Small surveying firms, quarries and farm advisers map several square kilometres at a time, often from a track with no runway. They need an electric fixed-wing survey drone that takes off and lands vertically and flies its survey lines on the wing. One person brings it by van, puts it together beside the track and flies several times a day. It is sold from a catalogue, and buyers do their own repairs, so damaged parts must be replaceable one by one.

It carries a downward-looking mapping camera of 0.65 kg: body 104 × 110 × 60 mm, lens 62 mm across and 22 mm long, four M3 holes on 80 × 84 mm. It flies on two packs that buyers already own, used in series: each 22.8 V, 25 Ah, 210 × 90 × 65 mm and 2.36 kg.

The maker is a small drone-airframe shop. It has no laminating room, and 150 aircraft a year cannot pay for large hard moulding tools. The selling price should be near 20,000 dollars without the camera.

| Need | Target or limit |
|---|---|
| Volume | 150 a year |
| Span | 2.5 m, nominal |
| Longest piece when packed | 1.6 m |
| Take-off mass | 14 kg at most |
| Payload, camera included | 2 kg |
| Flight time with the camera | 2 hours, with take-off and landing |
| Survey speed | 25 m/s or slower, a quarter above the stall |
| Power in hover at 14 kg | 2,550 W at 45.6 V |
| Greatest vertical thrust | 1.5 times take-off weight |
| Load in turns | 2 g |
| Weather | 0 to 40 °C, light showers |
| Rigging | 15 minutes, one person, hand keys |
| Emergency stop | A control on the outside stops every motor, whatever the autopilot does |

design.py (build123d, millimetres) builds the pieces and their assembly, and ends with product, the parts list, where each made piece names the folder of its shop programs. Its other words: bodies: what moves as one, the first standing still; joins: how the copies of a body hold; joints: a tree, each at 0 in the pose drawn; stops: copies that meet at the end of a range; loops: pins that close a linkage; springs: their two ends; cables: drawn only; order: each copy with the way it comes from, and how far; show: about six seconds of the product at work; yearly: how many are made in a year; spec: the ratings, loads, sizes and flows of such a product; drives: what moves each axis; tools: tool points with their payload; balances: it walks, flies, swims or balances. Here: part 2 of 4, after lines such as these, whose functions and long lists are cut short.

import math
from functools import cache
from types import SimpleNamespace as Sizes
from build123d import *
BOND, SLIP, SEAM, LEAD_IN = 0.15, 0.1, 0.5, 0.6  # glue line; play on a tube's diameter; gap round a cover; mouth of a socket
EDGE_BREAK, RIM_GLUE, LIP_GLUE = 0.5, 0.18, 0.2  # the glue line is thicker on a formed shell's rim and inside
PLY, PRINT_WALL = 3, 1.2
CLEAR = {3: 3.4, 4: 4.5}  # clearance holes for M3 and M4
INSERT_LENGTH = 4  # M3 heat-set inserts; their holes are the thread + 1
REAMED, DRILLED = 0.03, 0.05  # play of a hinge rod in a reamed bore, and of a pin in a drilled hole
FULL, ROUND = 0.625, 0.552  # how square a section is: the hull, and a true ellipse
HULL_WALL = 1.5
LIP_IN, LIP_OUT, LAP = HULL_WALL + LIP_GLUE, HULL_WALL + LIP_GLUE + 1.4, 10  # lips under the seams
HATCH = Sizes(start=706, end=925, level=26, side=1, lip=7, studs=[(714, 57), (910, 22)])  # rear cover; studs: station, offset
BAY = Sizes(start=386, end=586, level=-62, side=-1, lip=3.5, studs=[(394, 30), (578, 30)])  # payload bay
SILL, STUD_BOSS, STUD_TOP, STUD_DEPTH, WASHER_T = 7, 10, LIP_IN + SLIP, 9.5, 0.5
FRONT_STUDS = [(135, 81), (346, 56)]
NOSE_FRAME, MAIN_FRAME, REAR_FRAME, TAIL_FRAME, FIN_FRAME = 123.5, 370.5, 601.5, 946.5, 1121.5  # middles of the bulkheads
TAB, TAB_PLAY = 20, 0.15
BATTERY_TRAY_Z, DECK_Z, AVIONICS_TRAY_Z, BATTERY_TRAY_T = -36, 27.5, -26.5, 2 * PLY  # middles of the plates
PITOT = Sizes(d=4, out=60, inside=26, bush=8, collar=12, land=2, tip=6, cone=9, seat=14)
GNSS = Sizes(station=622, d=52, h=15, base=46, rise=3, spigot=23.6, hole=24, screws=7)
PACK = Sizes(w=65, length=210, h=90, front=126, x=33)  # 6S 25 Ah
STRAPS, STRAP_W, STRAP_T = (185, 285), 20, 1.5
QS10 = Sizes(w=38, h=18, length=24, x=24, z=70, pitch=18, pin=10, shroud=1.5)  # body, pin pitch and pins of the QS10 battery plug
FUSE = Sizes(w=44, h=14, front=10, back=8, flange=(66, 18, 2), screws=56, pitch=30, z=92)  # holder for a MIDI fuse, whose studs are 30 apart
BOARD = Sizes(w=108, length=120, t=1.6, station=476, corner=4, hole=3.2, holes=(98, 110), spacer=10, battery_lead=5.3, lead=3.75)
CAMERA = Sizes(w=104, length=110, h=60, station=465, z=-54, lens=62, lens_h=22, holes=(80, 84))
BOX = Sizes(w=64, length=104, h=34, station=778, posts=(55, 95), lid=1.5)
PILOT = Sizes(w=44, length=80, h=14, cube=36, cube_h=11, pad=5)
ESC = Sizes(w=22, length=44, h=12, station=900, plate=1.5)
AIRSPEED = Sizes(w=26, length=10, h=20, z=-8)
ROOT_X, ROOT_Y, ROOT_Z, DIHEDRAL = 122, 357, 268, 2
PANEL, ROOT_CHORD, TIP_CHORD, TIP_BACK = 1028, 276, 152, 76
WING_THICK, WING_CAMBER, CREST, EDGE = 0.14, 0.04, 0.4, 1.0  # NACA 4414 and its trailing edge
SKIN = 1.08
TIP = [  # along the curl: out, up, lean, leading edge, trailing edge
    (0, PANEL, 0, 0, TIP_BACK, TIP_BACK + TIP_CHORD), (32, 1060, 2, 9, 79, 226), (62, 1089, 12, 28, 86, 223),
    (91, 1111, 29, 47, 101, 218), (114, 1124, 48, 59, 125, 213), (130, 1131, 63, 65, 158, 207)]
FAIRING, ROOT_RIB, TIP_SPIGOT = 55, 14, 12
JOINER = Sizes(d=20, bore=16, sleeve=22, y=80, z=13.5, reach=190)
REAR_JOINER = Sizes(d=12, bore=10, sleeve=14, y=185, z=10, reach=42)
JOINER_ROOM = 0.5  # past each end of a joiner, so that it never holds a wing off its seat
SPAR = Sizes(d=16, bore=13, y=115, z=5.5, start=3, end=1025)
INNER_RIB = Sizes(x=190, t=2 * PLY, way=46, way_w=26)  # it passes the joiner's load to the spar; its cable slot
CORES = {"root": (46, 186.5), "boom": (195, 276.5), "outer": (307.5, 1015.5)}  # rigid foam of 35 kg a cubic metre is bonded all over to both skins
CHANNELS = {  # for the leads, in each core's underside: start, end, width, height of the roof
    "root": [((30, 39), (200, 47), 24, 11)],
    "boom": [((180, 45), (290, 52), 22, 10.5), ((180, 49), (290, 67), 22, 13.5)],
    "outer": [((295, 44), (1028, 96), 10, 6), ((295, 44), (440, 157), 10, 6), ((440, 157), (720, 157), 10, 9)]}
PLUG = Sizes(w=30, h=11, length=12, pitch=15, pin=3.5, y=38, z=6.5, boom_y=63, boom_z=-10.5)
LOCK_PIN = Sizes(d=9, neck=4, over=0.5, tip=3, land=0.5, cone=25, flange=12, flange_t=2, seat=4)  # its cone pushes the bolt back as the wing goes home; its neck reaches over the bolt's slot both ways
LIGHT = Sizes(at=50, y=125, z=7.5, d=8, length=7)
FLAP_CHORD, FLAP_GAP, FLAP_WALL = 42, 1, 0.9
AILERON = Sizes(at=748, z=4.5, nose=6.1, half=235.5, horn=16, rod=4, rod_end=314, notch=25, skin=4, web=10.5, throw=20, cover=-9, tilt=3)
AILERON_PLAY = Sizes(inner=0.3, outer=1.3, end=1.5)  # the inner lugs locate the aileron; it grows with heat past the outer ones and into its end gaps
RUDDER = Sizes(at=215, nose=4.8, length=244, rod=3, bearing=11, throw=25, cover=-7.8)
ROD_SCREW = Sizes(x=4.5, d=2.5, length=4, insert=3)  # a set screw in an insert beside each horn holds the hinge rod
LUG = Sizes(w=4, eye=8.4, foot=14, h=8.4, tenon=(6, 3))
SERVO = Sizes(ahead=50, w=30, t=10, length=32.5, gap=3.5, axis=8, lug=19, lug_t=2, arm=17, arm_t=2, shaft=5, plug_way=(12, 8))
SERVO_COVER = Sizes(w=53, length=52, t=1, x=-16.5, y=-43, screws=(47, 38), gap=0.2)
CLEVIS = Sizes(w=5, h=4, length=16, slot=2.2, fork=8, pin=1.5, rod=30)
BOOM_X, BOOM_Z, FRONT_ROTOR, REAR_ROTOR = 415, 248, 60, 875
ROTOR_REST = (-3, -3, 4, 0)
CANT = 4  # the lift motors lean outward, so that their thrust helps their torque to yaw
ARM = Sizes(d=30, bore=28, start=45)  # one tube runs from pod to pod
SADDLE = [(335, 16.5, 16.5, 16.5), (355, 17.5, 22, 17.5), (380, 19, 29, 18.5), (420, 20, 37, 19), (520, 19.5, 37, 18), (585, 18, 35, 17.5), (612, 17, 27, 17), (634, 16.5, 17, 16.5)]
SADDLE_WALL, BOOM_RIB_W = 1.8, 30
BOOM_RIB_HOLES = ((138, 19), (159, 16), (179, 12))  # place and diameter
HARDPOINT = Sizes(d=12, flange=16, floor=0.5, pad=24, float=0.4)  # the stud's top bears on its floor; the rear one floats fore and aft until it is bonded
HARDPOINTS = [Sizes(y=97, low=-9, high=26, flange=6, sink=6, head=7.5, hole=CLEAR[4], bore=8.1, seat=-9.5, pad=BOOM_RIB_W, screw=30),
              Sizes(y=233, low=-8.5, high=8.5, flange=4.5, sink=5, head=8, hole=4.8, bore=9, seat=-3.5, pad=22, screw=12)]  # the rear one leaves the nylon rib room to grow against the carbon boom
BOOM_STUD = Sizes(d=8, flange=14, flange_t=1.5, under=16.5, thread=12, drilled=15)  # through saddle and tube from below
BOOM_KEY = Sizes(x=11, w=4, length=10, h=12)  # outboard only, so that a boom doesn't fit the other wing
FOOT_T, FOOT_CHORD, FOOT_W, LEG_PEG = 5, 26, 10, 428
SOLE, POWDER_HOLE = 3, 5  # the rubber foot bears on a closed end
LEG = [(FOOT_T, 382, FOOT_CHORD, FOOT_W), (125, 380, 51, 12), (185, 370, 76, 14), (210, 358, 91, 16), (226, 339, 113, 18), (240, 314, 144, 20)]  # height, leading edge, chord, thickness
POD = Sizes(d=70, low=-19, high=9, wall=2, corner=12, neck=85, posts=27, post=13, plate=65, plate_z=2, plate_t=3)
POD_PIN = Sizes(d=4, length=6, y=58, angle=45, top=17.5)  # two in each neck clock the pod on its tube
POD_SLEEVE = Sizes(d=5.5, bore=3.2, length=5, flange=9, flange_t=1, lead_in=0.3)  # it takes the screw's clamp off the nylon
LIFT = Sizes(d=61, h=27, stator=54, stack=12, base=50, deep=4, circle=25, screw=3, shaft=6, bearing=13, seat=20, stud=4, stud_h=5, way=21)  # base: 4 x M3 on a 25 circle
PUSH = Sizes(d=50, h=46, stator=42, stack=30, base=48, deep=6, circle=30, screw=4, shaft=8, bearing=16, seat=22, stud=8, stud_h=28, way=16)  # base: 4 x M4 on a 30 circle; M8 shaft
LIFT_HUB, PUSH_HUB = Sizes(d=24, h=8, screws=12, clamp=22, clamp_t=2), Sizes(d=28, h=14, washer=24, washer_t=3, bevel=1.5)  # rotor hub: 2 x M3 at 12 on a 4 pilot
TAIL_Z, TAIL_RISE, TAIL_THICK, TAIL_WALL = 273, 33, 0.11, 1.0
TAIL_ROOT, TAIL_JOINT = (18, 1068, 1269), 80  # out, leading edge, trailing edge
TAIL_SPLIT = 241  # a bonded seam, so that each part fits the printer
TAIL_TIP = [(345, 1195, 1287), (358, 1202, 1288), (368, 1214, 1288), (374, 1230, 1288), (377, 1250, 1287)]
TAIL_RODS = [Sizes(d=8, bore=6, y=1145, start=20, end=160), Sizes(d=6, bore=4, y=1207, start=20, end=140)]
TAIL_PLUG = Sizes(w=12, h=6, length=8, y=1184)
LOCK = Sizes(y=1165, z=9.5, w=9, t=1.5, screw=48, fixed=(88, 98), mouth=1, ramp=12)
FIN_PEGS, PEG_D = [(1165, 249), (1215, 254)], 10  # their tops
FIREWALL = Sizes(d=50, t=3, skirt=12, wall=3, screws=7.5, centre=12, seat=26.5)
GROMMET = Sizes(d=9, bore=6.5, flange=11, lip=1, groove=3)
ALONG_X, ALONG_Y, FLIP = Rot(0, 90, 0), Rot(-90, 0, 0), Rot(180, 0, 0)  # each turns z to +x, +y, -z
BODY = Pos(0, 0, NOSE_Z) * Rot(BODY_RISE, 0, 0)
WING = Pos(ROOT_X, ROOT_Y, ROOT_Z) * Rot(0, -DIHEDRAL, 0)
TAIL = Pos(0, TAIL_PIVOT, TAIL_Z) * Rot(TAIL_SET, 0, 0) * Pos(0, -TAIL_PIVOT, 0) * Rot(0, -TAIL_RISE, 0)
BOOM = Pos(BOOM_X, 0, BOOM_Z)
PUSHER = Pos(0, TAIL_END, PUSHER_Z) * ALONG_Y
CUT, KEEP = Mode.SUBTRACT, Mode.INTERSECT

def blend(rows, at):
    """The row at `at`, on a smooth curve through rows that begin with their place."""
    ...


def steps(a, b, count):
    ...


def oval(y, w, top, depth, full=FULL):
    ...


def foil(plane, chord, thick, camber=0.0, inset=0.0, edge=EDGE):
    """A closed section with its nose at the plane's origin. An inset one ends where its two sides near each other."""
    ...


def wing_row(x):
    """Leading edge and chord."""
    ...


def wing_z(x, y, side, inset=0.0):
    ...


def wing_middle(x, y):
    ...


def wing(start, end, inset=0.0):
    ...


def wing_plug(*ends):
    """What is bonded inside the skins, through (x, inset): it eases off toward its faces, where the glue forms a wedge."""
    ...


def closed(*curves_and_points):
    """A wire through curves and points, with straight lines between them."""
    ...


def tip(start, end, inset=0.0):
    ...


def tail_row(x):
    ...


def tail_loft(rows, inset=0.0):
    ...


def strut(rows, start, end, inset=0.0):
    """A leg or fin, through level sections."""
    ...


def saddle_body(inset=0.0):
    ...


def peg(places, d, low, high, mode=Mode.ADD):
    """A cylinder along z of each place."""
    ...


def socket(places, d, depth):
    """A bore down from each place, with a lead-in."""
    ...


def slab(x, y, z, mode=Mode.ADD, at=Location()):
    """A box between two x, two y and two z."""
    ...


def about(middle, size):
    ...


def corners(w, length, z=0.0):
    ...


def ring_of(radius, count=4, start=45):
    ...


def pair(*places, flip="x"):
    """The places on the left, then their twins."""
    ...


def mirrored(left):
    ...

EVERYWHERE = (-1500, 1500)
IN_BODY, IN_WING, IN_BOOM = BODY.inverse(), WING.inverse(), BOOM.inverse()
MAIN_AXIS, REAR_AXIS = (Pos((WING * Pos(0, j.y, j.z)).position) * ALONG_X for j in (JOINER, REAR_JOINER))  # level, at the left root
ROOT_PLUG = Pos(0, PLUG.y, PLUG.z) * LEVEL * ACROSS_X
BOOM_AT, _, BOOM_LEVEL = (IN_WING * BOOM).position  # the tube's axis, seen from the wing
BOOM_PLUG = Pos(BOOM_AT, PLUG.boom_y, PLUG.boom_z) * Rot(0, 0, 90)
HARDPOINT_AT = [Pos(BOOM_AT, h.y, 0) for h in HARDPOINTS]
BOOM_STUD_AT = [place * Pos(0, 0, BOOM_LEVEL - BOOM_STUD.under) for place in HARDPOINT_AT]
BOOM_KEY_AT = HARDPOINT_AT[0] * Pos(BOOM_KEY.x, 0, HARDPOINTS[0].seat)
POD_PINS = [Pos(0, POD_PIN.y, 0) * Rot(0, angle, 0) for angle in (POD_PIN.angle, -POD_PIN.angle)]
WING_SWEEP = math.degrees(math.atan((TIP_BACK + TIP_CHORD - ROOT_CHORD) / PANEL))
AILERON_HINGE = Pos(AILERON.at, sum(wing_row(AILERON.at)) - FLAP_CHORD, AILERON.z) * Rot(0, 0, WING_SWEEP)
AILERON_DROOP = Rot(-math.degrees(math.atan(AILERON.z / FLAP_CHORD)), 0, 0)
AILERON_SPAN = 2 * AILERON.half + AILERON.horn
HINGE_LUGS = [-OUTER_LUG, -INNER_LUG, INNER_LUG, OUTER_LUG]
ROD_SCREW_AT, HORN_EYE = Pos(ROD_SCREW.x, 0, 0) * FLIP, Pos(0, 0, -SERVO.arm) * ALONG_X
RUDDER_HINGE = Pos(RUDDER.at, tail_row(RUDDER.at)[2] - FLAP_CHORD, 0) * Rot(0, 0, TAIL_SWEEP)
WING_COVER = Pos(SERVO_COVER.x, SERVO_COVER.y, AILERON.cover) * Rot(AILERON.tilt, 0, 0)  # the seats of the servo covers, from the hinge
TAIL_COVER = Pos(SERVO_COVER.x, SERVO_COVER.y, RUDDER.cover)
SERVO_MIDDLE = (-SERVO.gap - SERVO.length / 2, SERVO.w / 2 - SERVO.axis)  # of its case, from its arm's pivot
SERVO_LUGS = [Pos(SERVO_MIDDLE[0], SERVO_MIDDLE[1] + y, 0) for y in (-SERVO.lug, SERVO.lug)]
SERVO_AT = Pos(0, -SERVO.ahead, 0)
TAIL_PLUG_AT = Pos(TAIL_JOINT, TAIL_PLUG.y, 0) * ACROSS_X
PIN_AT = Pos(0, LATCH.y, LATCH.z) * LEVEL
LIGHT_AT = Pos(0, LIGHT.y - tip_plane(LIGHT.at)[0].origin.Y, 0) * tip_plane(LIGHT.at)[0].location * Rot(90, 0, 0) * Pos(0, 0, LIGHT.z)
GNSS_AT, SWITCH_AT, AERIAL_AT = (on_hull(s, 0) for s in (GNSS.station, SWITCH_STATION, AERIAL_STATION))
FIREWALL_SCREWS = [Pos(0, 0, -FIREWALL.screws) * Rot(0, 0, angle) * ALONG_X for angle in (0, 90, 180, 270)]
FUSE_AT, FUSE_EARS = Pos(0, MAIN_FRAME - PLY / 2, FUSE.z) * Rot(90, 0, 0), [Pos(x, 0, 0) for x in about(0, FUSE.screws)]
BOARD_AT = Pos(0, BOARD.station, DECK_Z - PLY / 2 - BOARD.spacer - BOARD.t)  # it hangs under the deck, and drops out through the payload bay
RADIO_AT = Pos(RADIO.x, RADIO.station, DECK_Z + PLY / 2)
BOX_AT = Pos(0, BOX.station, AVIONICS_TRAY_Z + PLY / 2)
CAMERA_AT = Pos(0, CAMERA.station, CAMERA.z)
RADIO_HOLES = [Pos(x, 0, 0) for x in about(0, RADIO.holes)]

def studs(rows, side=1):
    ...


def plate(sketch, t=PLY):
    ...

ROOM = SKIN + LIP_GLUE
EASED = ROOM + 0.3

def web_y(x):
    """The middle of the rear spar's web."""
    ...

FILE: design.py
def make_left_root_rib():
    axes = [IN_WING * axis for axis in (MAIN_AXIS, REAR_AXIS)]
    spar, pin = SPAR_AXIS, PIN_AT * ALONG_X
    with BuildPart() as rib:
        add(wing_plug((0, ROOM), (ROOT_RIB, EASED)))
        with BuildPart(mode=CUT):
            add(wing(2.5, ROOT_RIB + 1, EASED + PRINT_WALL))
            slab(EVERYWHERE, about(web_y(ROOT_RIB), PLY + 3), EVERYWHERE, CUT)
            slab(EVERYWHERE, about(JOINER.y, JOINER.sleeve - 4), EVERYWHERE, CUT)
        peg(axes[0], JOINER.sleeve + 4, 1, ROOT_RIB)
        peg(axes[1], REAR_JOINER.d + 3.5, 1, REAR_JOINER.reach + 3)
        peg(spar, SPAR.d + 3.5, 1, 24)
        peg(pin, LOCK_PIN.flange + 1, 1, LOCK_PIN.seat)
        slab(about(0, PLUG.w + 3), about(0, PLUG.h + 3), (1, PLUG.length), at=ROOT_PLUG)
        slab(about(0, PLUG.w + 0.2), about(0, PLUG.h + 0.2), (-1, PLUG.length + 1), CUT, ROOT_PLUG)
        peg(axes[0], JOINER.sleeve + 2 * SLIP, -2, ROOT_RIB + 1, CUT)
        socket(axes[1] * FLIP * Pos(0, 0, 0.3), REAR_JOINER.d + 2 * SLIP, REAR_JOINER.reach + 0.3 + SEAM + JOINER_ROOM)
        socket(spar * Pos(0, 0, 24), SPAR.d + 2 * SLIP, 24 - SPAR.start)
        peg(pin, LOCK_PIN.d + SLIP, -1, 10, CUT)
    return rib.part


def make_right_root_rib():
    return mirrored(make_left_root_rib())


def make_inner_rib():
    """From the nose to the rear spar. x runs aft from the root's leading edge, y up."""
    x = INNER_RIB.x + INNER_RIB.t / 2
    lead, chord = wing_row(x)
    end = web_y(x) - PLY / 2 - 0.05
    with BuildSketch() as sketch:
        add(Face(foil(Plane.XY.shift_origin((lead, 0, 0)), chord, WING_THICK, WING_CAMBER, ROOM)))
        with Locations((end + 100, 0)):
            Rectangle(200, 100, mode=CUT)
        with Locations((SPAR.y, SPAR.z)):
            Circle(SPAR.d / 2 + SLIP, mode=CUT)
        with Locations((INNER_RIB.way, SPAR.z)):
            SlotOverall(INNER_RIB.way_w, 9, mode=CUT)
        with Locations(((SPAR.y + end) / 2, wing_middle(x, (SPAR.y + end) / 2))):
            SlotOverall(end - SPAR.y - 32, 9, mode=CUT)
        with Locations((JOINER.y, JOINER.z - INNER_RIB.x * math.tan(math.radians(DIHEDRAL)))):
            Circle(JOINER.sleeve / 2 + 2 * SLIP, mode=CUT)
    return plate(sketch.sketch, INNER_RIB.t)


SPAR_AXIS = Pos(0, SPAR.y, SPAR.z) * ALONG_X
GROOVES = {bay: [(SPAR_AXIS, SPAR.d + 2 * SLIP)] + [(IN_WING * MAIN_AXIS, JOINER.sleeve + 2 * SEAM)] * (bay == "root") for bay in CORES}  # open downward
SERVO_WELL = Sizes(at=Pos(0, 0, -AILERON.z) * AILERON_HINGE * Pos(SERVO_COVER.x, SERVO_COVER.y, 0), w=SERVO_COVER.w + 2, length=SERVO_COVER.length + 2, corner=5.5)
CORE_BACK = Pos(0, 0, -AILERON.z) * AILERON_HINGE * Pos(0, -AILERON.web - PLY / 2 - SLIP, 0)


def wing_core(bay):
    """Fills a bay from the nose to the rear spar. It keeps the skins from buckling, and backs their seam at the leading edge."""
    start, end = CORES[bay]
    with BuildPart() as core:
        add(wing(start, end, ROOM))
        slab(EVERYWHERE, (0, 100), EVERYWHERE, CUT, CORE_BACK)
        for axis, d in GROOVES[bay]:
            with BuildSketch(Plane(axis).offset(start - LAP)):
                with Locations((d, 0)):
                    SlotCenterToCenter(2 * d, d)
            extrude(amount=end - start + 2 * LAP, mode=CUT)
        for a, b, w, roof in CHANNELS[bay]:
            with BuildSketch(Plane.XY.offset(roof)):
                SlotArc(Edge.make_line(a, b), w)
            extrude(amount=-30, mode=CUT)
        if bay == "outer":
            with BuildSketch(Plane(SERVO_WELL.at)):
                RectangleRounded(SERVO_WELL.w, SERVO_WELL.length, SERVO_WELL.corner)
            extrude(amount=30, both=True, mode=CUT)
    return core.part


def make_left_root_core():
    return wing_core("root")


def make_left_boom_core():
    return wing_core("boom")


def make_left_outer_core():
    return wing_core("outer")


def make_right_root_core():
    return mirrored(wing_core("root"))


def make_right_boom_core():
    return mirrored(wing_core("boom"))


def make_right_outer_core():
    return mirrored(wing_core("outer"))


WEB_AT = AILERON_HINGE * Pos(0, -AILERON.web, -AILERON.z) * Plane.XZ.location
WEB_SPANS = [(ROOT_RIB, BOOM_AT - BOOM_RIB_W / 2), (BOOM_AT + BOOM_RIB_W / 2, PANEL - TIP_SPIGOT)]


def web(start, end, mortises=()):
    """A length of the rear spar, as high as the room behind it, with a mortise for each hinge lug."""
    along = lambda x: (x - WEB_AT.position.X) / math.cos(math.radians(WING_SWEEP))
    edge = lambda side: Edge.make_spline([Vector(along(x), wing_z(x, web_y(x) + PLY / 2, side, SKIN + RIM_GLUE)) for x in steps(start + 0.1, end - 0.1, 4)[::side]])
    with BuildSketch() as sketch:
        add(Face(closed(edge(-1), edge(1))))
        for x in mortises:
            with Locations((x, AILERON.z)):
                Rectangle(*(size + TAB_PLAY for size in LUG.tenon), mode=CUT)
    return plate(sketch.sketch)


def make_inner_web():
    return web(*WEB_SPANS[0])


def make_outer_web():
    return web(*WEB_SPANS[1], HINGE_LUGS)


def make_sleeve_cap():
    with BuildSketch() as sketch:
        Circle(JOINER.d / 2)
    return plate(sketch.sketch)


def floating_hole(place, d, low, high, slack):
    """A hole along z that is drawn out fore and aft by the slack."""
    with BuildSketch() as sketch:
        if slack:
            SlotCenterToCenter(2 * slack, d, rotation=90)
        else:
            Circle(d / 2)
    extrude(place * Pos(0, 0, low) * sketch.sketch, high - low, mode=CUT)


def make_left_boom_rib():
    """Ties the two hardpoints and the boom's plug to the spar. Its two pads pass through the lower skin, and the saddle bears on them."""
    with BuildPart() as rib:
        add(wing_plug(*zip(steps(*about(BOOM_AT, BOOM_RIB_W), 2), (EASED, ROOM, EASED))))
        with BuildSketch(Plane.YZ.offset(BOOM_AT)):
            with Locations((SPAR.y, SPAR.z)):
                Circle(SPAR.d / 2 + SLIP)
            with Locations((PLUG.boom_y - 2, wing_middle(BOOM_AT, PLUG.boom_y))):
                SlotOverall(46, 14)
            for y, d in BOOM_RIB_HOLES:
                with Locations((y, wing_middle(BOOM_AT, y))):
                    Circle(d / 2)
        extrude(amount=BOOM_RIB_W, both=True, mode=CUT)
        for place, h, slack in zip(HARDPOINT_AT, HARDPOINTS, (0, HARDPOINT.float)):
            with BuildSketch(Plane(place).offset(h.seat)):
                RectangleRounded(h.pad - 1, HARDPOINT.pad, 1.2)
            extrude(amount=4.5)
            floating_hole(place, HARDPOINT.d + 2 * SLIP, -50, 50, slack)
            floating_hole(place, HARDPOINT.flange + 2 * SLIP, h.high - h.flange, 50, slack)
        slab(about(0, BOOM_KEY.w + 1), about(0, BOOM_KEY.length + 2), (-1, BOOM_KEY.h + 1), CUT, BOOM_KEY_AT)
        slab(about(0, PLUG.w + 0.2), about(0, PLUG.h + 0.2), (-1, PLUG.length + 2), CUT, BOOM_PLUG)
    return rib.part


def make_right_boom_rib():
    return mirrored(make_left_boom_rib())


def hardpoint(sizes):
    """Its flange bears on the rib from above. The boom's stud enters from below, before the plug's pins meet."""
    with BuildPart() as bush:
        peg(Location(), HARDPOINT.d, sizes.low, sizes.high)
        peg(Location(), HARDPOINT.flange, sizes.high - sizes.flange, sizes.high)
        chamfer(bush.edges().group_by(Axis.Z)[0] + bush.edges().group_by(Axis.Z)[-1], EDGE_BREAK)
        with Locations((0, 0, sizes.high)):
            CounterBoreHole(sizes.hole / 2, sizes.head / 2, sizes.sink)
        socket(Pos(0, 0, sizes.low) * FLIP, sizes.bore, HARDPOINT.floor - sizes.low)
    return bush.part


def make_front_hardpoint():
    return hardpoint(HARDPOINTS[0])


def make_rear_hardpoint():
    return hardpoint(HARDPOINTS[1])


def make_left_wing_tip():
    with BuildPart() as curl:
        add(tip(0, TIP[-1][0]))
        add(wing_plug((PANEL - TIP_SPIGOT, EASED), (PANEL - 1, ROOM), (PANEL + 1, ROOM)))
        with BuildPart(mode=CUT):
            add(tip(3, TIP[-2][0] - 8, TAIL_WALL))
            peg(LIGHT_AT, LIGHT.d + 3, -LIGHT.length, 5, CUT)
        with BuildSketch(Plane.YZ.offset(PANEL - TIP_SPIGOT - 1)):
            with Locations((CHANNELS["outer"][0][1][1] - 2, 3.5)):
                SlotOverall(16, 8)
            with Locations((148, 6)):
                SlotOverall(42, 9)
        extrude(amount=TIP_SPIGOT + 6, mode=CUT)
        socket(Pos(PANEL - TIP_SPIGOT, SPAR.y, SPAR.z) * Rot(0, -90, 0), SPAR.d + 2 * SLIP, SPAR.end - PANEL + TIP_SPIGOT)
        peg(AILERON_HINGE * ALONG_X, AILERON.rod + 0.6, AILERON_SPAN / 2, AILERON.rod_end + 40, CUT)  # the hinge rod goes in and out here
        peg(LIGHT_AT, LIGHT.d + 2 * SLIP, -LIGHT.length - 0.5, 6, CUT)
        peg(LIGHT_AT * Pos(0, 0, -LIGHT.length + 2.5) * Rot(0, -90, 0), 4, 0, 8, CUT)
    return curl.part


def make_right_wing_tip():
    return mirrored(make_left_wing_tip())


def servo_block(hinge, seat):
    """The frame's outside, from the cover's seat upward."""
    with BuildPart() as block:
        with BuildSketch(Plane(hinge).offset(-20)):
            with Locations((SERVO_COVER.x, SERVO_COVER.y)):
                RectangleRounded(SERVO_COVER.w, SERVO_COVER.length, 2.5)
        extrude(amount=40)
        slab(about(0, 100), about(0, 100), (-30, 0), CUT, hinge * seat)
    return block.part


def servo_pocket(hinge, seat):
    """Room for the servo and its arm, a way for its plug, and the pilot holes for its screws and the cover's."""
    x, y = SERVO_MIDDLE
    at, ends = hinge * SERVO_AT, (x - SERVO.length / 2 - 1, SERVO.arm_t / 2 + 3)
    slab(ends, about(y, 2 * SERVO.lug + 7), (-20, SERVO.lug_t / 2), CUT, at)
    slab(ends, about(y, SERVO.w + 0.6), (0, SERVO.t / 2 + 0.2), CUT, at)
    slab((ends[0] - 9, ends[0] + 1), about(y, SERVO.plug_way[0]), about(0, SERVO.plug_way[1]), CUT, at)
    peg([at * lug for lug in SERVO_LUGS], 1.7, 0, 6, CUT)
    peg([hinge * seat * c for c in corners(*SERVO_COVER.screws)], 1.7, -1, 6.5, CUT)


def make_left_servo_frame():
    with BuildPart() as frame:
        add(servo_block(AILERON_HINGE, WING_COVER))
        with BuildPart(mode=CUT):
            slab(about(AILERON.at, 130), (SPAR.y, web_y(AILERON.at)), (AILERON.z, 40))
            add(wing(*about(AILERON.at, 140), ROOM), mode=CUT)
        servo_pocket(AILERON_HINGE, WING_COVER)
    return frame.part


def make_right_servo_frame():
    return mirrored(make_left_servo_frame())


def make_servo_cover():
    with BuildSketch() as sketch:
        RectangleRounded(SERVO_COVER.w, SERVO_COVER.length, 2.5)
        with GridLocations(*SERVO_COVER.screws, 2, 2):
            Circle(1.2, mode=CUT)
        with Locations((-SERVO_COVER.x, -SERVO.ahead - SERVO_COVER.y)):
            SlotOverall(22, CLEVIS.w + 1, rotation=90, mode=CUT)
    return plate(sketch.sketch, SERVO_COVER.t)


def wedge(nose, inset=None):
    """A control surface's section about its hinge, or the hollow in it. x runs aft."""
    slope = math.asin((nose - EDGE / 2) / FLAP_CHORD)
    half = lambda x: (nose - x * math.sin(slope)) / math.cos(slope) - (inset or 0)
    with BuildSketch() as sketch:
        if inset is None:
            Circle(nose)
        start, end = (nose * math.sin(slope), FLAP_CHORD) if inset is None else (3 + inset, FLAP_CHORD * 0.75 - inset)
        Polygon((start, -half(start)), (end, -half(end)), (end, half(end)), (start, half(start)), align=None)
    return sketch.sketch


def horn(nose):
    """The lever under a hinge, as long as the servo's arm."""
    with BuildSketch() as sketch:
        Polygon((0, -nose + 2), (-2, -SERVO.arm), (2, -SERVO.arm), (13, -nose + 3), align=None)
        with Locations((0, -SERVO.arm)):
            Circle(2.2)
            Circle((CLEVIS.pin + DRILLED) / 2, mode=CUT)
    return Plane.YZ * sketch.sketch


def rod_screw_hole(nose):
    peg(ROD_SCREW_AT, ROD_SCREW.d + 2 * SLIP, 0, nose, CUT)
    peg(ROD_SCREW_AT, ROD_SCREW.d + 1, nose - ROD_SCREW.insert, nose + 1, CUT)


def make_aileron_half():
    with BuildPart() as half:
        extrude(Plane.YZ * wedge(AILERON.nose), AILERON.half / 2, both=True)
        extrude(Plane.YZ * wedge(AILERON.nose, FLAP_WALL), AILERON.half / 2, both=True, mode=CUT)
        peg(ALONG_X, AILERON.rod + 2 * SLIP, *about(0, AILERON.half), CUT)
        for x in about(0, AILERON.half - 2 * AILERON.notch):
            slab(about(x, LUG.w + 2 * AILERON_PLAY.outer), (-10, LUG.eye / 2 + 0.8), (-10, 10), CUT)
    return half.part


def make_aileron_horn():
    """Joins the aileron's two halves by a spigot in each."""
    with BuildPart() as middle:
        extrude(AILERON_DROOP * (Plane.YZ * wedge(AILERON.nose)), AILERON.horn / 2, both=True)
        extrude(AILERON_DROOP * (Plane.YZ * wedge(AILERON.nose, FLAP_WALL + BOND)), AILERON.horn / 2 + LAP, both=True)
        extrude(horn(AILERON.nose), SERVO.arm_t / 2, both=True)
        peg(ALONG_X, AILERON.rod + REAMED, -20, 20, CUT)
        rod_screw_hole(AILERON.nose)
    return middle.part


def make_hinge_lug():
    face = PLY / 2 - AILERON.web
    with BuildPart() as lug:
        peg(ALONG_X, LUG.eye, *about(0, LUG.w))
        slab(about(0, LUG.w), (face, 0), about(0, LUG.h - 2))
        slab(about(0, LUG.foot), (face, face + 1.8), about(0, LUG.h))
        slab(about(0, LUG.tenon[0]), (face - PLY + SEAM, face), about(0, LUG.tenon[1]))
        peg(ALONG_X, AILERON.rod + REAMED, -5, 5, CUT)
    return lug.part


def tail_room(rows, inset):
    """The inside of a tail panel, ahead of the wall at the hinge."""
    with BuildPart() as room:
        add(tail_loft(rows, inset))
        slab(EVERYWHERE, (-RUDDER.nose - FLAP_GAP - inset, 100), (-20, 20), CUT, RUDDER_HINGE)
    return room.part


def rudder_bay():
    """Room for the ruddervator, and a bearing for its rod at each end."""
    slab(about(0, RUDDER.length + FLAP_GAP), (-RUDDER.nose - 0.8, 100), (-20, 20), CUT, RUDDER_HINGE)
    peg(RUDDER_HINGE * ALONG_X, RUDDER.rod + REAMED, TAIL_JOINT - RUDDER.at - 2, RUDDER.length / 2 + RUDDER.bearing + 2, CUT)


def make_left_tail_panel():
    """Hollow, but solid round the rods, the lock, the plug and the servo, where a full wall backs the cover's recess."""
    cover, recess = RUDDER_HINGE * TAIL_COVER, [size + 2 * SERVO_COVER.gap for size in (SERVO_COVER.w, SERVO_COVER.length)]
    with BuildPart() as panel:
        add(tail_loft([tail_row(TAIL_JOINT + SLIP), tail_row(TAIL_SPLIT - BOND)]))
        with BuildPart(mode=CUT):
            add(tail_room([tail_row(TAIL_JOINT + 2.5), tail_row(TAIL_SPLIT + 1)], TAIL_WALL))
            for rod in TAIL_RODS:
                slab((0, rod.end + 2), about(rod.y, rod.d + 2.5), (-20, 20), CUT)
            slab((0, LOCK.fixed[1] + LOCK.w), about(LOCK.y, LOCK.w + 3), (1, 20), CUT)
            slab(about(0, TAIL_PLUG.w + 3), about(0, 40), (0, TAIL_PLUG.length), CUT, TAIL_PLUG_AT)
            slab(*(about(0, size + 2 * PRINT_WALL) for size in recess), (-20, 20), CUT, cover)
        with BuildPart():
            add(servo_block(RUDDER_HINGE, TAIL_COVER))
            slab(EVERYWHERE, EVERYWHERE, (0, 30), CUT)
        slab(*(about(0, size) for size in recess), (-10, 0), CUT, cover)
        servo_pocket(RUDDER_HINGE, TAIL_COVER)
        rudder_bay()
        for rod in TAIL_RODS:
            socket(Pos(TAIL_JOINT + SLIP, rod.y, 0) * Rot(0, -90, 0), rod.d + 2 * SLIP, rod.end - TAIL_JOINT - SLIP)
        slab(about(0, TAIL_PLUG.w + 0.2), about(0, TAIL_PLUG.h + 0.2), (-1, TAIL_PLUG.length + 1), CUT, TAIL_PLUG_AT)
        peg(Pos(0, TAIL_RODS[0].y - 22, 0) * ALONG_X, 7, TAIL_JOINT - 1, TAIL_JOINT + 4, CUT)  # drain
        slab((0, LOCK.fixed[1] + LOCK.w / 2 + SEAM), about(LOCK.y, LOCK.w + 0.4), (LOCK.z, 20), CUT)
        peg([Pos(x, LOCK.y, LOCK.z) for x in LOCK.fixed], 1.7, -6.5, 1, CUT)
    return panel.part


def make_right_tail_panel():
    return mirrored(make_left_tail_panel())


def make_left_tail_tip():
    """The panel's outer part, with a spigot that is bonded into the inner one."""
    with BuildPart() as outer:
        add([tail_loft([tail_row(TAIL_SPLIT), TAIL_TIP[0]]), tail_loft(TAIL_TIP)])
        add(tail_room([(x, *tail_row(TAIL_SPLIT)[1:]) for x in (TAIL_SPLIT - LAP, TAIL_SPLIT + 1)], TAIL_WALL + BOND))
        add(tail_room([tail_row(TAIL_SPLIT + 2), tail_row(TAIL_TIP[0][0] - 2)], TAIL_WALL), mode=CUT)
        with BuildSketch(Plane.YZ.offset(TAIL_SPLIT - LAP)):
            with Locations((tail_row(TAIL_SPLIT)[1] + 42, 0)):
                SlotOverall(58, 7)
        extrude(amount=LAP + 3, mode=CUT)
        rudder_bay()
    return outer.part


def make_right_tail_tip():
    return mirrored(make_left_tail_tip())


def make_ruddervator():
    with BuildPart() as rudder:
        extrude(Plane.YZ * wedge(RUDDER.nose), RUDDER.length / 2, both=True)
        extrude(Plane.YZ * wedge(RUDDER.nose, FLAP_WALL), RUDDER.length / 2, both=True, mode=CUT)
        extrude(horn(RUDDER.nose), SERVO.arm_t / 2, both=True)
        peg(ALONG_X, RUDDER.rod + REAMED, *about(0, RUDDER.length), CUT)
        peg(ALONG_X, RUDDER.rod + 2 * SLIP, *about(0, RUDDER.length - 2 * RUDDER.bearing), CUT)
        rod_screw_hole(RUDDER.nose)
    return rudder.part


def make_tail_lock():
    """A strip on the panel that laps onto the tail root, where one screw holds it."""
    with BuildSketch() as sketch:
        with Locations(((LOCK.screw + LOCK.fixed[1]) / 2, 0)):
            SlotCenterToCenter(LOCK.fixed[1] - LOCK.screw, LOCK.w)
        with Locations((LOCK.screw, 0)):
            Circle(CLEAR[3] / 2, mode=CUT)
        with Locations(*[(x, 0) for x in LOCK.fixed]):
            Circle(1.2, mode=CUT)
    return plate(sketch.sketch, LOCK.t)


# ======== Booms

ARM_ENDS = (FRONT_ROTOR + ARM.start, REAR_ROTOR - ARM.start)  # in the pods
WING_IN_BOOM = IN_BOOM * WING
POD_AT = [Pos(0, y, 0) * Rot(0, CANT, 0) * Rot(0, 0, turn) for y, turn in ((FRONT_ROTOR, 0), (REAR_ROTOR, 180))]


def make_left_boom_tube():
    """It comes cut to length and drilled in one jig: for the studs, the pods' pins and the plug."""
    with BuildPart() as tube:
        add(Pos(0, ARM_ENDS[0], 0) * ALONG_Y * make_tube(ARM.d, ARM.bore, ARM_ENDS[1] - ARM_ENDS[0]))
        peg([WING_IN_BOOM * place for place in BOOM_STUD_AT], BOOM_STUD.d + SLIP, 0, 2 * BOOM_STUD.under, CUT)
        peg([pod * pin for pod in POD_AT for pin in POD_PINS], POD_PIN.d + DRILLED, 0, ARM.d, CUT)
        with BuildSketch(Plane(WING_IN_BOOM * BOOM_PLUG)):
            RectangleRounded(PLUG.w + 3, PLUG.h + 1, 3)
        extrude(amount=BOOM_LEVEL - PLUG.boom_z, mode=CUT)
    return tube.part


def make_right_boom_tube():
    return mirrored(make_left_boom_tube())


BOOM_STUD_TOP = HARDPOINT.floor - BOOM_LEVEL + BOOM_STUD.under


def make_boom_stud():
    """Its flange carries the boom; its tapped top is the pilot that enters the hardpoint."""
    with BuildPart() as stud:
        peg(Location(), BOOM_STUD.d, 0, BOOM_STUD_TOP)
        chamfer(stud.edges().group_by(Axis.Z)[-1], EDGE_BREAK)
        peg(Location(), BOOM_STUD.flange, -BOOM_STUD.flange_t, 0)
        peg(Location(), 4, BOOM_STUD_TOP - BOOM_STUD.thread, BOOM_STUD_TOP, CUT)
        peg(Location(), 3.3, BOOM_STUD_TOP - BOOM_STUD.drilled, BOOM_STUD_TOP, CUT)
    return stud.part


def make_left_saddle():
    """Is bonded round the tube, and fairs it into the wing. It is solid at the studs, where it bears on the boom rib's pads."""
    places, plug = [WING_IN_BOOM * h for h in HARDPOINT_AT], WING_IN_BOOM * BOOM_PLUG
    front, rear = (place.position.Y for place in places)
    with BuildPart() as saddle:
        add(saddle_body())
        add(wing(*about(BOOM_AT, 80), -BOND).moved(WING_IN_BOOM), mode=CUT)
        with BuildPart(mode=CUT):
            add(saddle_body(SADDLE_WALL))
            add(wing(*about(BOOM_AT, 80), -BOND - SADDLE_WALL).moved(WING_IN_BOOM), mode=CUT)
            for ring in ((0, SADDLE[1][0] + 5), about(front, HARDPOINT.pad + 6), (rear - HARDPOINT.pad / 2 - 3, REAR_ROTOR)):
                slab(EVERYWHERE, ring, EVERYWHERE, CUT)
            slab(about(0, PLUG.w + 3), about(0, PLUG.h + 3), (-PLUG.length, 15), CUT, plug)
            peg(Pos(0, LEG_PEG, 0), PEG_D + 4, -30, 0, CUT)
        peg(ALONG_Y, ARM.d + 2 * SLIP, *ARM_ENDS, CUT)
        socket([Pos(0, SADDLE[0][0], 0) * Rot(90, 0, 0), Pos(0, SADDLE[-1][0], 0) * ALONG_Y], ARM.d + 2 * SLIP, 2)
        for place, h, slack in zip(places, HARDPOINTS, (0, HARDPOINT.float)):
            slab(about(0, 60), about(0, HARDPOINT.pad + 2), (h.seat, 20), CUT, place)
            floating_hole(place, BOOM_STUD.d + 2 * SLIP, -60, 0, slack)
            floating_hole(place, BOOM_STUD.flange + SEAM, -60, BOOM_LEVEL - BOOM_STUD.under, slack)
        floating_hole(places[1], HARDPOINT.d + 1, HARDPOINTS[1].low - 1, 0, HARDPOINT.float)
        slab(about(0, BOOM_KEY.w), about(0, BOOM_KEY.length), (-1, BOOM_KEY.h), at=WING_IN_BOOM * BOOM_KEY_AT)
        slab(about(0, PLUG.w + 0.2), about(0, PLUG.h + 0.2), (-PLUG.length - 2, 15), CUT, plug)
        peg(Pos(0, LEG_PEG, 0), PEG_D + 2 * SLIP, -30, 0, CUT)
    return saddle.part


def make_right_saddle():
    return mirrored(make_left_saddle())


def make_leg():
    with BuildPart() as leg:
        add(strut(LEG, LEG[0][0], LEG[-1][0]))
        add(strut(LEG, FOOT_T + SOLE, LEG[-3][0], PRINT_WALL), mode=CUT)
        peg(Pos(0, LEG[0][1] + FOOT_CHORD / 3, FOOT_T), POWDER_HOLE, -1, SOLE + 1, CUT)
        peg(Pos(0, 0, BOOM_Z) * ALONG_Y, ARM.d + 2 * BOND, *ARM_ENDS, CUT)
        add(saddle_body(-BOND).moved(Pos(0, 0, BOOM_Z)), mode=CUT)
        peg(Pos(0, LEG_PEG, BOOM_Z), PEG_D, -22, -ARM.d / 2 - SEAM)
    return leg.part


def make_foot():
    with BuildSketch() as sketch:
        add(Face(foil(Plane((0, 0, 0), (0, 1, 0), (0, 0, 1)), FOOT_CHORD, FOOT_W / FOOT_CHORD, edge=3)))
    return plate(sketch.sketch, FOOT_T)


def make_motor_pod():
    """A bowl for the controller under the motor's plate, drawn out to a socket for the arm along +y."""
    r, socket_r = POD.d / 2, ARM.d / 2 + 1.5
    neck = [(12, 29, 8, 17.5), (32, 22, 13, 17.5), (50, 17.8, 16.5, 17), (POD.neck, socket_r, socket_r, socket_r)]
    with BuildPart() as pod:
        with BuildSketch(Plane.XZ) as half:
            Polygon((0, POD.low), (r, POD.low), (r, POD.high), (0, POD.high), align=None)
            fillet(half.vertices().group_by(Axis.X)[-1].sort_by(Axis.Y)[0], POD.corner)
        revolve(axis=Axis.Z)
        add(Solid.make_loft([oval(*blend(neck, y), ROUND) for y in steps(neck[0][0], POD.neck, 8)]))
        with BuildPart(mode=CUT):
            with BuildSketch(Plane.XZ) as half:
                Polygon((0, POD.low + POD.wall), (r - POD.wall, POD.low + POD.wall), (r - POD.wall, 30), (0, 30), align=None)
                fillet(half.vertices().group_by(Axis.X)[-1].sort_by(Axis.Y)[0], POD.corner - POD.wall)
            revolve(axis=Axis.Z)
            peg(ring_of(POD.posts), POD.post, POD.low, POD.plate_z, CUT)
        peg(ring_of(POD.posts), POD_SLEEVE.d + 2 * SLIP, POD.low, POD.plate_z, CUT)
        peg(ring_of(POD.posts), POD_SLEEVE.flange + SEAM, POD.low, POD.plate_z - POD_SLEEVE.length, CUT)
        peg(POD_PINS, POD_PIN.d + SLIP, ARM.d / 2 - 1, ARM.d, CUT)
        socket(Pos(0, POD.neck, 0) * ALONG_Y, ARM.d + 2 * SLIP, POD.neck - ARM.start)
        peg(Pos(0, 0, -5) * ALONG_Y, 17, 25, ARM.start, CUT)
        with BuildSketch(Plane.XY.offset(POD.low - 1)):
            with GridLocations(8, 0, 5, 1):  # the outer two pass the controller, and let air and rain out
                SlotOverall(26, 4, rotation=90)
        extrude(amount=POD.wall + 2, mode=CUT)
    return pod.part

def make_pod_sleeve():
    with BuildPart() as sleeve:
        peg(Location(), POD_SLEEVE.d, 0, POD_SLEEVE.length)
        chamfer(sleeve.edges().group_by(Axis.Z)[-1], POD_SLEEVE.lead_in)
        peg(Location(), POD_SLEEVE.flange, -POD_SLEEVE.flange_t, 0)
        peg(Location(), POD_SLEEVE.bore, -POD_SLEEVE.flange_t, POD_SLEEVE.length, CUT)
    return sleeve.part


def make_motor_plate():
    with BuildPart() as mount:
        with BuildSketch():
            Circle(POD.plate / 2)
            Circle(FIREWALL.centre / 2, mode=CUT)
            with PolarLocations(LIFT.way, 4):
                Circle(GROMMET.d / 2, mode=CUT)
            with PolarLocations(LIFT.circle / 2, 4, 45):
                Circle(CLEAR[3] / 2, mode=CUT)
            with PolarLocations(POD.posts, 4, 45):
                Circle(3 / 2, mode=CUT)
        extrude(amount=POD.plate_t)
    return mount.part


HUB_SCREWS = [Pos(x, 0, 0) for x in about(0, LIFT_HUB.screws)]  # the usual lift rotor hub: 2 x M3 at 12


def make_rotor_clamp():
    with BuildPart() as clamp:
        peg(Location(), LIFT_HUB.clamp, 0, LIFT_HUB.clamp_t)
        peg(HUB_SCREWS, CLEAR[3], 0, LIFT_HUB.clamp_t, CUT)
    return clamp.part


def make_propeller_washer():
    with BuildPart() as washer:
        peg(Location(), PUSH_HUB.washer, 0, PUSH_HUB.washer_t)
        chamfer(washer.edges().group_by(Axis.Z)[-1], PUSH_HUB.bevel)
        peg(Location(), PUSH.stud + 2 * SLIP, 0, PUSH_HUB.washer_t, CUT)
    return washer.part


# ======== Bought units

BEARING_W, BELL_T, SEAT_H = 5, 2, 2.5


def motor_bearings(m):
    return [Pos(0, 0, z) for z in (2, m.h - SEAT_H - BELL_T - 1.5 - BEARING_W)]


def make_motor_base(m):
    """With the tube that carries the stator outside and two bearings inside."""
    low, high = (b.position.Z for b in motor_bearings(m))
    with BuildPart() as base:
        with BuildSketch():
            Circle(m.base / 2)
            with PolarLocations(m.way + 10, 4):
                SlotCenterToCenter(20, GROMMET.flange + 2, mode=CUT)
            with PolarLocations(m.circle / 2, 4, 45):
                Circle(m.screw / 2, mode=CUT)
        extrude(amount=m.deep)
        peg(Location(), m.bearing + 4, 0, high + BEARING_W)
        peg(Location(), m.bearing - 2, 0, m.h, CUT)
        peg(Location(), m.bearing, 0, low + BEARING_W, CUT)
        peg(Location(), m.bearing, high, m.h, CUT)
    return base.part


def make_motor_windings(m):
    low, high = m.deep + 0.5, m.h - SEAT_H - BELL_T - 1.5
    with BuildPart() as stator:
        peg(Location(), m.stator, *about((low + high) / 2, m.stack))
        peg(Location(), m.stator - 3, low, high)
        peg(Location(), m.bearing + 4, 0, m.h, CUT)
        with PolarLocations(m.stator * 0.42, 12, 15):
            Box(m.stator * 0.3, 2, 3 * m.h, mode=CUT)
    return stator.part


def make_motor_bearing(m):
    with BuildPart() as bearing:
        peg(Location(), m.bearing, 0, BEARING_W)
        peg(Location(), m.shaft + 0.04, 0, BEARING_W, CUT)
    return bearing.part


def make_motor_bell(m):
    """The spoked top with the shaft, its clip and the propeller's seat."""
    top = m.h - SEAT_H
    with BuildPart() as bell:
        peg(Location(), m.d, top - BELL_T, top)
        chamfer(bell.edges().group_by(Axis.Z)[-1], 1)
        with BuildSketch(Plane.XY.offset(top)):
            with PolarLocations(m.d * 0.33, 6):
                SlotOverall(m.d * 0.16, m.d * 0.08, rotation=90)
        extrude(amount=-BELL_T, mode=CUT)
        peg(Location(), m.seat, top, m.h)
        peg(Location(), m.shaft, 0.5, top)
        peg(Location(), m.shaft + 3, 1.1, 1.9)
        peg(Location(), m.shaft + 3, top - BELL_T - 1.4, top)
        peg(Location(), m.stud, m.h, m.h + m.stud_h)
        chamfer(bell.edges().group_by(Axis.Z)[-1], 0.5)
        if m is LIFT:
            peg(HUB_SCREWS, 3, top - BELL_T, m.h, CUT)
    return bell.part


def make_motor_ring(m):
    """The steel ring with its fourteen magnets."""
    low, high = m.deep + 0.5, m.h - SEAT_H - BELL_T
    with BuildPart() as ring:
        with BuildSketch(Plane.XY.offset(low)):
            Circle(m.d / 2)
            Circle(m.stator / 2 + 0.3, mode=CUT)
            with PolarLocations(m.stator / 2, 14):
                Rectangle(4, 2, mode=CUT)
        extrude(amount=high - low)
    return ring.part


def propeller(rows, hub, bore, thrust):
    """Two blades along x. It turns right-handed about z, and thrusts toward +z (1) or -z (-1)."""
    def section_at(radius):
        _, chord, thick, angle = blend(rows, radius)
        aft = Vector(0, -math.cos(math.radians(angle)), -thrust * math.sin(math.radians(angle)))
        return foil(Plane(Vector(radius, 0, hub.h / 2) - aft * chord * 0.45, aft, (-thrust, 0, 0)), chord, thick / chord, 0.02, edge=0.6)
    blade = Solid.make_loft([section_at(r) for r in steps(rows[0][0], rows[-1][0], 14)])
    with BuildPart() as screw:
        peg(Location(), hub.d, 0, hub.h)
        add([blade, blade.rotate(Axis.Z, 180)])
        peg(Location(), bore + SLIP, -1, hub.h + 1, CUT)
        if hub is LIFT_HUB:
            peg(HUB_SCREWS, 3.2, -1, hub.h + 1, CUT)
    return screw.part


def make_tube(d, bore, length):
    with BuildPart() as tube:
        peg(Location(), d, 0, length)
        chamfer(tube.edges().filter_by(GeomType.CIRCLE), min(0.4, (d - bore) / 5))
        if bore:
            peg(Location(), bore, 0, length, CUT)
    return tube.part


def make_case(w, length, h, corner=2.0, tapped=(), depth=6):
    """A unit's housing, standing on z = 0, with M3 holes in its underside."""
    with BuildPart() as case:
        with BuildSketch():
            RectangleRounded(w, length, corner)
        extrude(amount=h)
        chamfer(case.edges().group_by(Axis.Z)[-1], min(corner / 2, 1.5))
        if tapped:
            peg(list(tapped), 3, 0, depth, CUT)
    return case.part


def make_controller():
    with BuildPart() as esc:
        add(make_case(ESC.w, ESC.length, ESC.h))
        for y in steps(-10, 14, 6):
            slab(EVERYWHERE, about(y, 2), (ESC.h - 3, ESC.h), CUT)
    return esc.part


def make_autopilot():
    with BuildPart() as pilot:
        add(make_case(PILOT.w, PILOT.length, PILOT.h))
        slab(about(0, PILOT.cube), about(0, PILOT.cube), (PILOT.h, PILOT.h + PILOT.cube_h))
    return pilot.part


def make_camera():
    with BuildPart() as camera:
        add(make_case(CAMERA.w, CAMERA.length, CAMERA.h, 6, corners(*CAMERA.holes), 8))
        peg(Location(), CAMERA.lens, -CAMERA.lens_h, 0)
        peg(Location(), CAMERA.lens - 12, -CAMERA.lens_h, 3 - CAMERA.lens_h, CUT)
    return camera.part


def make_battery():
    with BuildPart() as pack:
        slab(about(0, PACK.w), (0, PACK.length), (0, PACK.h))
        fillet(pack.edges().filter_by(Axis.Y), 5)
    return pack.part


def make_strap():
    """Round both packs and their tray."""
    w, h = 2 * PACK.x + PACK.w, PACK.h + BATTERY_TRAY_T
    with BuildPart() as strap:
        with BuildSketch(Plane.XZ):
            with Locations((0, h / 2)):
                Rectangle(w + 2 * STRAP_T, h + 2 * STRAP_T)
                Rectangle(w, h, mode=CUT)
        extrude(amount=STRAP_W / 2, both=True)
        fillet(strap.edges().filter_by(Axis.Y).filter_by(lambda e: abs(e.center().X) > w / 2 + 1), STRAP_T)
        fillet(strap.edges().filter_by(Axis.Y).filter_by(lambda e: abs(e.center().X) < w / 2 + 0.1 and abs(e.center().Z - h) < 0.1), 5)
    return strap.part


def make_connector(w, h, length, pitch, pin, male):
    """Mates at z = 0: the plug lies above, the socket below. Its pins differ, so that it fits one way only."""
    with BuildPart() as half:
        with BuildSketch():
            RectangleRounded(w, h, 1)
        extrude(amount=length if male else -length)
        for x, d in ((-pitch / 2, pin), (pitch / 2, pin * 0.85), (0, pin / 3)):
            peg(Pos(x, 0, 0), d, -length / 2, 0, Mode.ADD if male else CUT)
    return half.part


def make_battery_connector(on_pack):
    """Mates at z = 0. The pack's half, above, has the sunk sockets; the airframe's, below, has the pins, inside a shroud that one chamfered corner keys."""
    with BuildSketch() as nose:
        Rectangle(QS10.w - 2 * QS10.shroud - 2 * SLIP * on_pack, QS10.h - 2 * QS10.shroud - 2 * SLIP * on_pack)
        chamfer(nose.vertices().group_by(Axis.X)[-1].sort_by(Axis.Y)[-1], 3)
    with BuildPart() as half:
        with BuildSketch():
            RectangleRounded(QS10.w, QS10.h, 2)
        extrude(amount=QS10.length if on_pack else -QS10.length)
        extrude(nose.sketch, QS10.length / 2, (0, 0, -1), mode=Mode.ADD if on_pack else CUT)
        peg([Pos(x, 0, 0) for x in about(0, QS10.pitch)], QS10.pin, -QS10.length / 2, -2, CUT if on_pack else Mode.ADD)
    return half.part


def make_disc(d, h):
    with BuildPart() as disc:
        peg(Location(), d, -h / 2, h / 2)
    return disc.part


def make_fuse_holder():
    """Its flange lies on z = 0, with the cover above and the studs below."""
    with BuildPart() as holder:
        with BuildSketch():
            RectangleRounded(*FUSE.flange[:2], 5)
        extrude(amount=FUSE.flange[2])
        with BuildSketch(Plane.XY.offset(-FUSE.back)):
            RectangleRounded(FUSE.w, FUSE.h, 2)
        extrude(amount=FUSE.back + FUSE.front)
        peg(FUSE_EARS, CLEAR[3], -1, 5, CUT)
    return holder.part


def make_servo_case():
    """A slim wing servo that lies flat; its shaft is the x axis."""
    x, y = SERVO_MIDDLE
    with BuildPart() as case:
        slab(about(x, SERVO.length), about(y, SERVO.w), about(0, SERVO.t))
        fillet(case.edges().filter_by(Axis.X), 1)
        slab(about(x, 7), about(y, 2 * SERVO.lug + 6), about(0, SERVO.lug_t))
        peg(SERVO_LUGS, 2.4, -2, 2, CUT)
        peg(ALONG_X, SERVO.shaft + 0.05, -SERVO.gap - 7, 0, CUT)
        peg(ALONG_X, SERVO.shaft + 2.05, -SERVO.gap - 7.05, -SERVO.gap - 4.95, CUT)
    return case.part


def make_servo_arm():
    with BuildPart() as arm:
        with BuildSketch(Plane.YZ):
            Circle(4)
            Polygon((-3, 0), (-2, -SERVO.arm), (2, -SERVO.arm), (3, 0), align=None)
            with Locations((0, -SERVO.arm)):
                Circle(2.2)
                Circle(CLEVIS.pin / 2 + 0.03, mode=CUT)
        extrude(amount=SERVO.arm_t / 2, both=True)
        peg(ALONG_X, SERVO.shaft, -SERVO.gap - 7, 0)
        peg(ALONG_X, SERVO.shaft + 2, -SERVO.gap - 7, -SERVO.gap - 5)
    return arm.part


def make_clevis():
    """Its pin is the x axis; the rod screws in along +y."""
    with BuildPart() as fork:
        peg(ALONG_X, CLEVIS.h, *about(0, CLEVIS.w))
        slab(about(0, CLEVIS.w), (0, CLEVIS.fork + 1.5), about(0, CLEVIS.h))
        peg(ALONG_Y, CLEVIS.h - 0.2, CLEVIS.fork, CLEVIS.length)
        slab(about(0, CLEVIS.slot), (-3, CLEVIS.fork), (-3, 3), CUT)
        peg(ALONG_X, CLEVIS.pin - 0.02, -3, 3, CUT)
        peg(ALONG_Y, 2, CLEVIS.fork + 1, CLEVIS.length, CUT)
    return fork.part


def make_push_rod():
    with BuildPart() as rod:
        peg(Location(), 2, -CLEVIS.rod, 0)
    return rod.part


def make_dome(d, h, edge, stem=0.0, stem_h=0.0, tapped=()):
    """A round fitting with a soft top edge, and a stem or M3 holes underneath."""
    with BuildPart() as dome:
        peg(Location(), d, 0, h)
        fillet(dome.edges().group_by(Axis.Z)[-1], edge)
        if stem:
            peg(Location(), stem, -stem_h, 0)
        if tapped:
            peg(list(tapped), 3, 0, 6, CUT)
    return dome.part


def make_pitot():
    with BuildPart() as probe:
        peg(Location(), PITOT.d, -PITOT.inside, PITOT.out)
        fillet(probe.edges().group_by(Axis.Z)[-1], 1.2)
        peg(Location(), 1.2, -PITOT.inside, PITOT.out, CUT)
        peg(Pos(0, 0, PITOT.out - 25) * ALONG_X, 0.8, -3, 3, CUT)  # static ports
    return probe.part


def make_screw(d, length, head, head_h, key=0.0, domed=False):
    with BuildPart() as screw:
        peg(Location(), head, 0, head_h)
        fillet(screw.edges().group_by(Axis.Z)[-1], head_h * (0.8 if domed else 0.1))
        peg(Location(), d, -length, 0)
        chamfer(screw.edges().group_by(Axis.Z)[0], d * 0.12)
        with BuildSketch(Plane.XY.offset(head_h)):
            if key:
                RegularPolygon(key / 2, 6, major_radius=False)
            else:
                Rectangle(head * 0.5, head * 0.12)
                Rectangle(head * 0.12, head * 0.5)
        extrude(amount=-head_h * 0.55, mode=CUT)
    return screw.part


def cap_screw(d, length):
    return make_screw(d, length, {3: 5.5, 4: 7}[d], d, {3: 2.5, 4: 3}[d])


def button_screw(length):
    return make_screw(3, length, 5.7, 1.65, 2, True)


def tapping_screw(d, length):
    return make_screw(d, length, d * 1.9, d * 0.83, 0, True)


def make_set_screw(d, length):
    with BuildPart() as screw:
        peg(Location(), d, -length, 0)
        chamfer(screw.edges().group_by(Axis.Z)[0], d / 6)
        with BuildSketch():
            RegularPolygon(d / 4, 6, major_radius=False)
        extrude(amount=-length / 2, mode=CUT)
    return screw.part


def make_nut(d, flats, h, collar=0.0):
    with BuildPart() as nut:
        with BuildSketch():
            RegularPolygon(flats / 2, 6, major_radius=False)
        extrude(amount=h)
        if collar:
            peg(Location(), flats - 0.8, h, h + collar)
        peg(Location(), d, 0, h + collar, CUT)
    return nut.part


def make_standoff(flats=5.5):
    with BuildPart() as standoff:
        peg(Location(), 1.18 * flats, 0, BOARD.spacer)
        chamfer(standoff.edges().filter_by(GeomType.CIRCLE), 0.08 * flats)
        with BuildSketch():
            RegularPolygon(flats / 2, 6, major_radius=False, rotation=30)
        extrude(amount=BOARD.spacer, mode=KEEP)
        peg(Location(), 3, 0, BOARD.spacer, CUT)
    return standoff.part


def make_washer():
    with BuildPart() as washer:
        peg(Location(), 7, 0, WASHER_T)
        peg(Location(), 3, 0, WASHER_T, CUT)
    return washer.part


def make_grommet():
    with BuildPart() as grommet:
        peg(Location(), GROMMET.flange, -GROMMET.lip, GROMMET.groove + GROMMET.lip)
        peg(Location(), GROMMET.flange + 1, 0, GROMMET.groove, CUT)
        peg(Location(), GROMMET.d, 0, GROMMET.groove)
        peg(Location(), GROMMET.bore, -GROMMET.lip, GROMMET.groove + GROMMET.lip, CUT)
    return grommet.part


def make_insert(d, length=INSERT_LENGTH):
    with BuildPart() as insert:
        peg(Location(), d + 1, -length, 0)
        peg(Location(), d, -length, 0, CUT)
    return insert.part


# ======== Where the copies stand: the left side first, then the right

def at_each(places, *inner):
    return [p * q for p in places for q in inner]


def standing(station):
    return BODY * Pos(0, station, 0) * Plane.XZ.location


def lying(z, x=0.0, station=0.0):
    return BODY * Pos(x, station, z)


PODS = pair(*at_each([BOOM], *POD_AT))
ROTORS = ("front left rotor", "rear left rotor", "front right rotor", "rear right rotor")
PLATES = at_each(PODS, Pos(0, 0, POD.plate_z))
MOTORS = at_each(PLATES, Pos(0, 0, POD.plate_t) * Rot(0, 0, 90))
BELLS = [place * Rot(0, 0, -angle) for place, angle in zip(MOTORS, ROTOR_REST)]
HUBS = at_each(BELLS, Pos(0, 0, LIFT.h))
CLAMPS = at_each(HUBS, Pos(0, 0, LIFT_HUB.h))
PUSHER_HUB = PUSHER * Pos(0, 0, PUSH.h)
PUSHER_ESC = lying(AVIONICS_TRAY_Z + PLY / 2 + ESC.plate, 0, ESC.station)
HINGES = [WING * AILERON_HINGE, TAIL * RUDDER_HINGE]
COVER_SEATS = [HINGES[0] * WING_COVER, HINGES[1] * TAIL_COVER]
SURFACES = ("left aileron", "left ruddervator", "right aileron", "right ruddervator")
LINK_PINS = [Pos(0, -SERVO.ahead, -SERVO.arm), Pos(0, 0, -SERVO.arm) * Rot(0, 0, 180)]
COVER_STUDS = at_each([BODY], *studs(FRONT_STUDS), *studs(HATCH.studs), *studs(BAY.studs, -1))
PACK_Z = BATTERY_TRAY_Z + BATTERY_TRAY_T / 2
BATTERY_PLUGS = [BODY * Pos(x, MAIN_FRAME - 5, QS10.z) * Rot(90, 0, 0) for x in (QS10.x, -QS10.x)]
FIELD_PLUGS = pair(WING * ROOT_PLUG, WING * BOOM_PLUG * FLIP, flip="y")  # the sunk socket is always on the side of the packs
TAIL_PLUGS = pair(TAIL * TAIL_PLUG_AT, flip="y")
BOARD_POSTS = at_each([BODY * BOARD_AT], *corners(*BOARD.holes))
BOX_POSTS = at_each([BODY * BOX_AT], *corners(*BOX.posts))
PILOT_AT = BOX_AT * Pos(0, 0, HULL_WALL + PILOT.pad)
GNSS_HOLES = [Pos(0, y, 0) for y in (-GNSS.screws, GNSS.screws)]
AIRSPEED_AT = Pos(0, NOSE_FRAME - PLY / 2, AIRSPEED.z) * Rot(90, 0, 0)
SLEEVE_LENGTH, WING_SLEEVE = 2 * ROOT_X - 3, JOINER.reach + JOINER_ROOM + PLY
HINGE_ROD_START = TAIL_JOINT - RUDDER.at + 2
TUBES = {  # outside, bore, length
    "Main joiner": (JOINER.d, JOINER.bore, 2 * (ROOT_X + JOINER.reach)),
    "Rear joiner": (REAR_JOINER.d, REAR_JOINER.bore, 2 * (ROOT_X + REAR_JOINER.reach)),
    "Main sleeve": (JOINER.sleeve, JOINER.d + SLIP, SLEEVE_LENGTH),
    "Rear sleeve": (REAR_JOINER.sleeve, REAR_JOINER.d + SLIP, SLEEVE_LENGTH),
    "Wing sleeve": (JOINER.sleeve, JOINER.d + SLIP, WING_SLEEVE),
    "Main spar": (SPAR.d, SPAR.bore, SPAR.end - SPAR.start),
    "Front tail rod": (TAIL_RODS[0].d, TAIL_RODS[0].bore, TAIL_RODS[0].end - TAIL_RODS[0].start),
    "Rear tail rod": (TAIL_RODS[1].d, TAIL_RODS[1].bore, TAIL_RODS[1].end - TAIL_RODS[1].start),
    "Aileron rod": (AILERON.rod, AILERON.rod - 1.5, AILERON_SPAN / 2 + AILERON.rod_end),
    "Ruddervator rod": (RUDDER.rod, RUDDER.rod - 1.5, RUDDER.length / 2 + RUDDER.bearing - 1 - HINGE_ROD_START)}


def centred(axis, name):
    """A tube across the fuselage, on the line of a left root's axis."""
    return axis * Pos(0, 0, -axis.position.X - TUBES[name][2] / 2)


SCREWS = {  # each screw's and insert's place; it goes in along its own z
    "Cover screw": at_each(COVER_STUDS, Pos(0, 0, WASHER_T)),
    "Cover washer": COVER_STUDS,
    "Cover insert": at_each(COVER_STUDS, Pos(0, 0, -STUD_TOP - SLIP)),
    "Lock insert": pair(TAIL * Pos(LOCK.screw, LOCK.y, LOCK.z - 0.3)),
    "Lock screw": pair(TAIL * Pos(LOCK.screw, LOCK.y, LOCK.z + LOCK.t)),
    "Strip screw": pair(*[TAIL * Pos(x, LOCK.y, LOCK.z + LOCK.t) for x in LOCK.fixed]),
    "Boom stud": pair(*at_each([WING], *BOOM_STUD_AT)),
    "Front boom screw": pair(WING * Pos(BOOM_AT, HARDPOINTS[0].y, HARDPOINTS[0].high - HARDPOINTS[0].sink)),
    "Rear boom screw": pair(WING * Pos(BOOM_AT, HARDPOINTS[1].y, HARDPOINTS[1].high - HARDPOINTS[1].sink)),
    "Motor screw": at_each(at_each(PLATES, *ring_of(LIFT.circle / 2)), FLIP),
    "Pod sleeve": at_each(at_each(PLATES, *ring_of(POD.posts)), Pos(0, 0, -POD_SLEEVE.length)),
    "Pod screw": at_each(at_each(PLATES, *ring_of(POD.posts)), Pos(0, 0, -POD_SLEEVE.length - POD_SLEEVE.flange_t) * FLIP),
    "Pod pin": at_each(at_each(PODS, *POD_PINS), Pos(0, 0, POD_PIN.top - POD_PIN.length)),
    "Hinge insert": [place * ROD_SCREW_AT * Pos(0, 0, nose) for place, nose in zip(pair(*HINGES), 2 * (AILERON.nose, RUDDER.nose))],
    "Hinge screw": [place * ROD_SCREW_AT * Pos(0, 0, rod / 2 + ROD_SCREW.length) for place, rod in zip(pair(*HINGES), 2 * (AILERON.rod, RUDDER.rod))],
    "Rotor screw": at_each(at_each(CLAMPS, *HUB_SCREWS), Pos(0, 0, LIFT_HUB.clamp_t)),
    "Pusher screw": at_each(at_each([PUSHER], *ring_of(PUSH.circle / 2)), Pos(0, 0, -FIREWALL.t) * FLIP),
    "Firewall screw": at_each(at_each([PUSHER], *FIREWALL_SCREWS), Pos(0, 0, FIREWALL.seat)),
    "Servo screw": pair(*at_each(at_each(HINGES, *at_each([SERVO_AT], *SERVO_LUGS)), Pos(0, 0, -SERVO.lug_t / 2) * FLIP)),
    "Servo cover screw": pair(*at_each(at_each(COVER_SEATS, *corners(*SERVO_COVER.screws)), Pos(0, 0, -SERVO_COVER.t) * FLIP)),
    "Board screw": at_each(BOARD_POSTS, FLIP),
    "Deck screw": at_each(BOARD_POSTS, Pos(0, 0, BOARD.t + BOARD.spacer + PLY)),
    "Fuse screw": at_each(at_each([BODY * FUSE_AT], *FUSE_EARS), Pos(0, 0, FUSE.flange[2])),
    "Fuse nut": at_each(at_each([BODY * FUSE_AT], *FUSE_EARS), Pos(0, 0, -PLY) * FLIP),
    "Radio screw": at_each(at_each([BODY * RADIO_AT], *RADIO_HOLES), Pos(0, 0, -PLY) * FLIP),
    "Box screw": at_each(BOX_POSTS, Pos(0, 0, -PLY) * FLIP) + at_each(BOX_POSTS, Pos(0, 0, BOX.h + BOX.lid)),
    "Camera screw": at_each(at_each([BODY * CAMERA_AT], *corners(*CAMERA.holes)), Pos(0, 0, -4) * FLIP),
    "Antenna screw": at_each(at_each([BODY * GNSS_AT], *GNSS_HOLES), Pos(0, 0, -3) * FLIP),
    "Clevis pin": pair(*at_each(at_each(HINGES, *LINK_PINS), ALONG_X * Pos(0, 0, -CLEVIS.w / 2)))}


def copies(piece, places):
    return [place * piece for place in places]
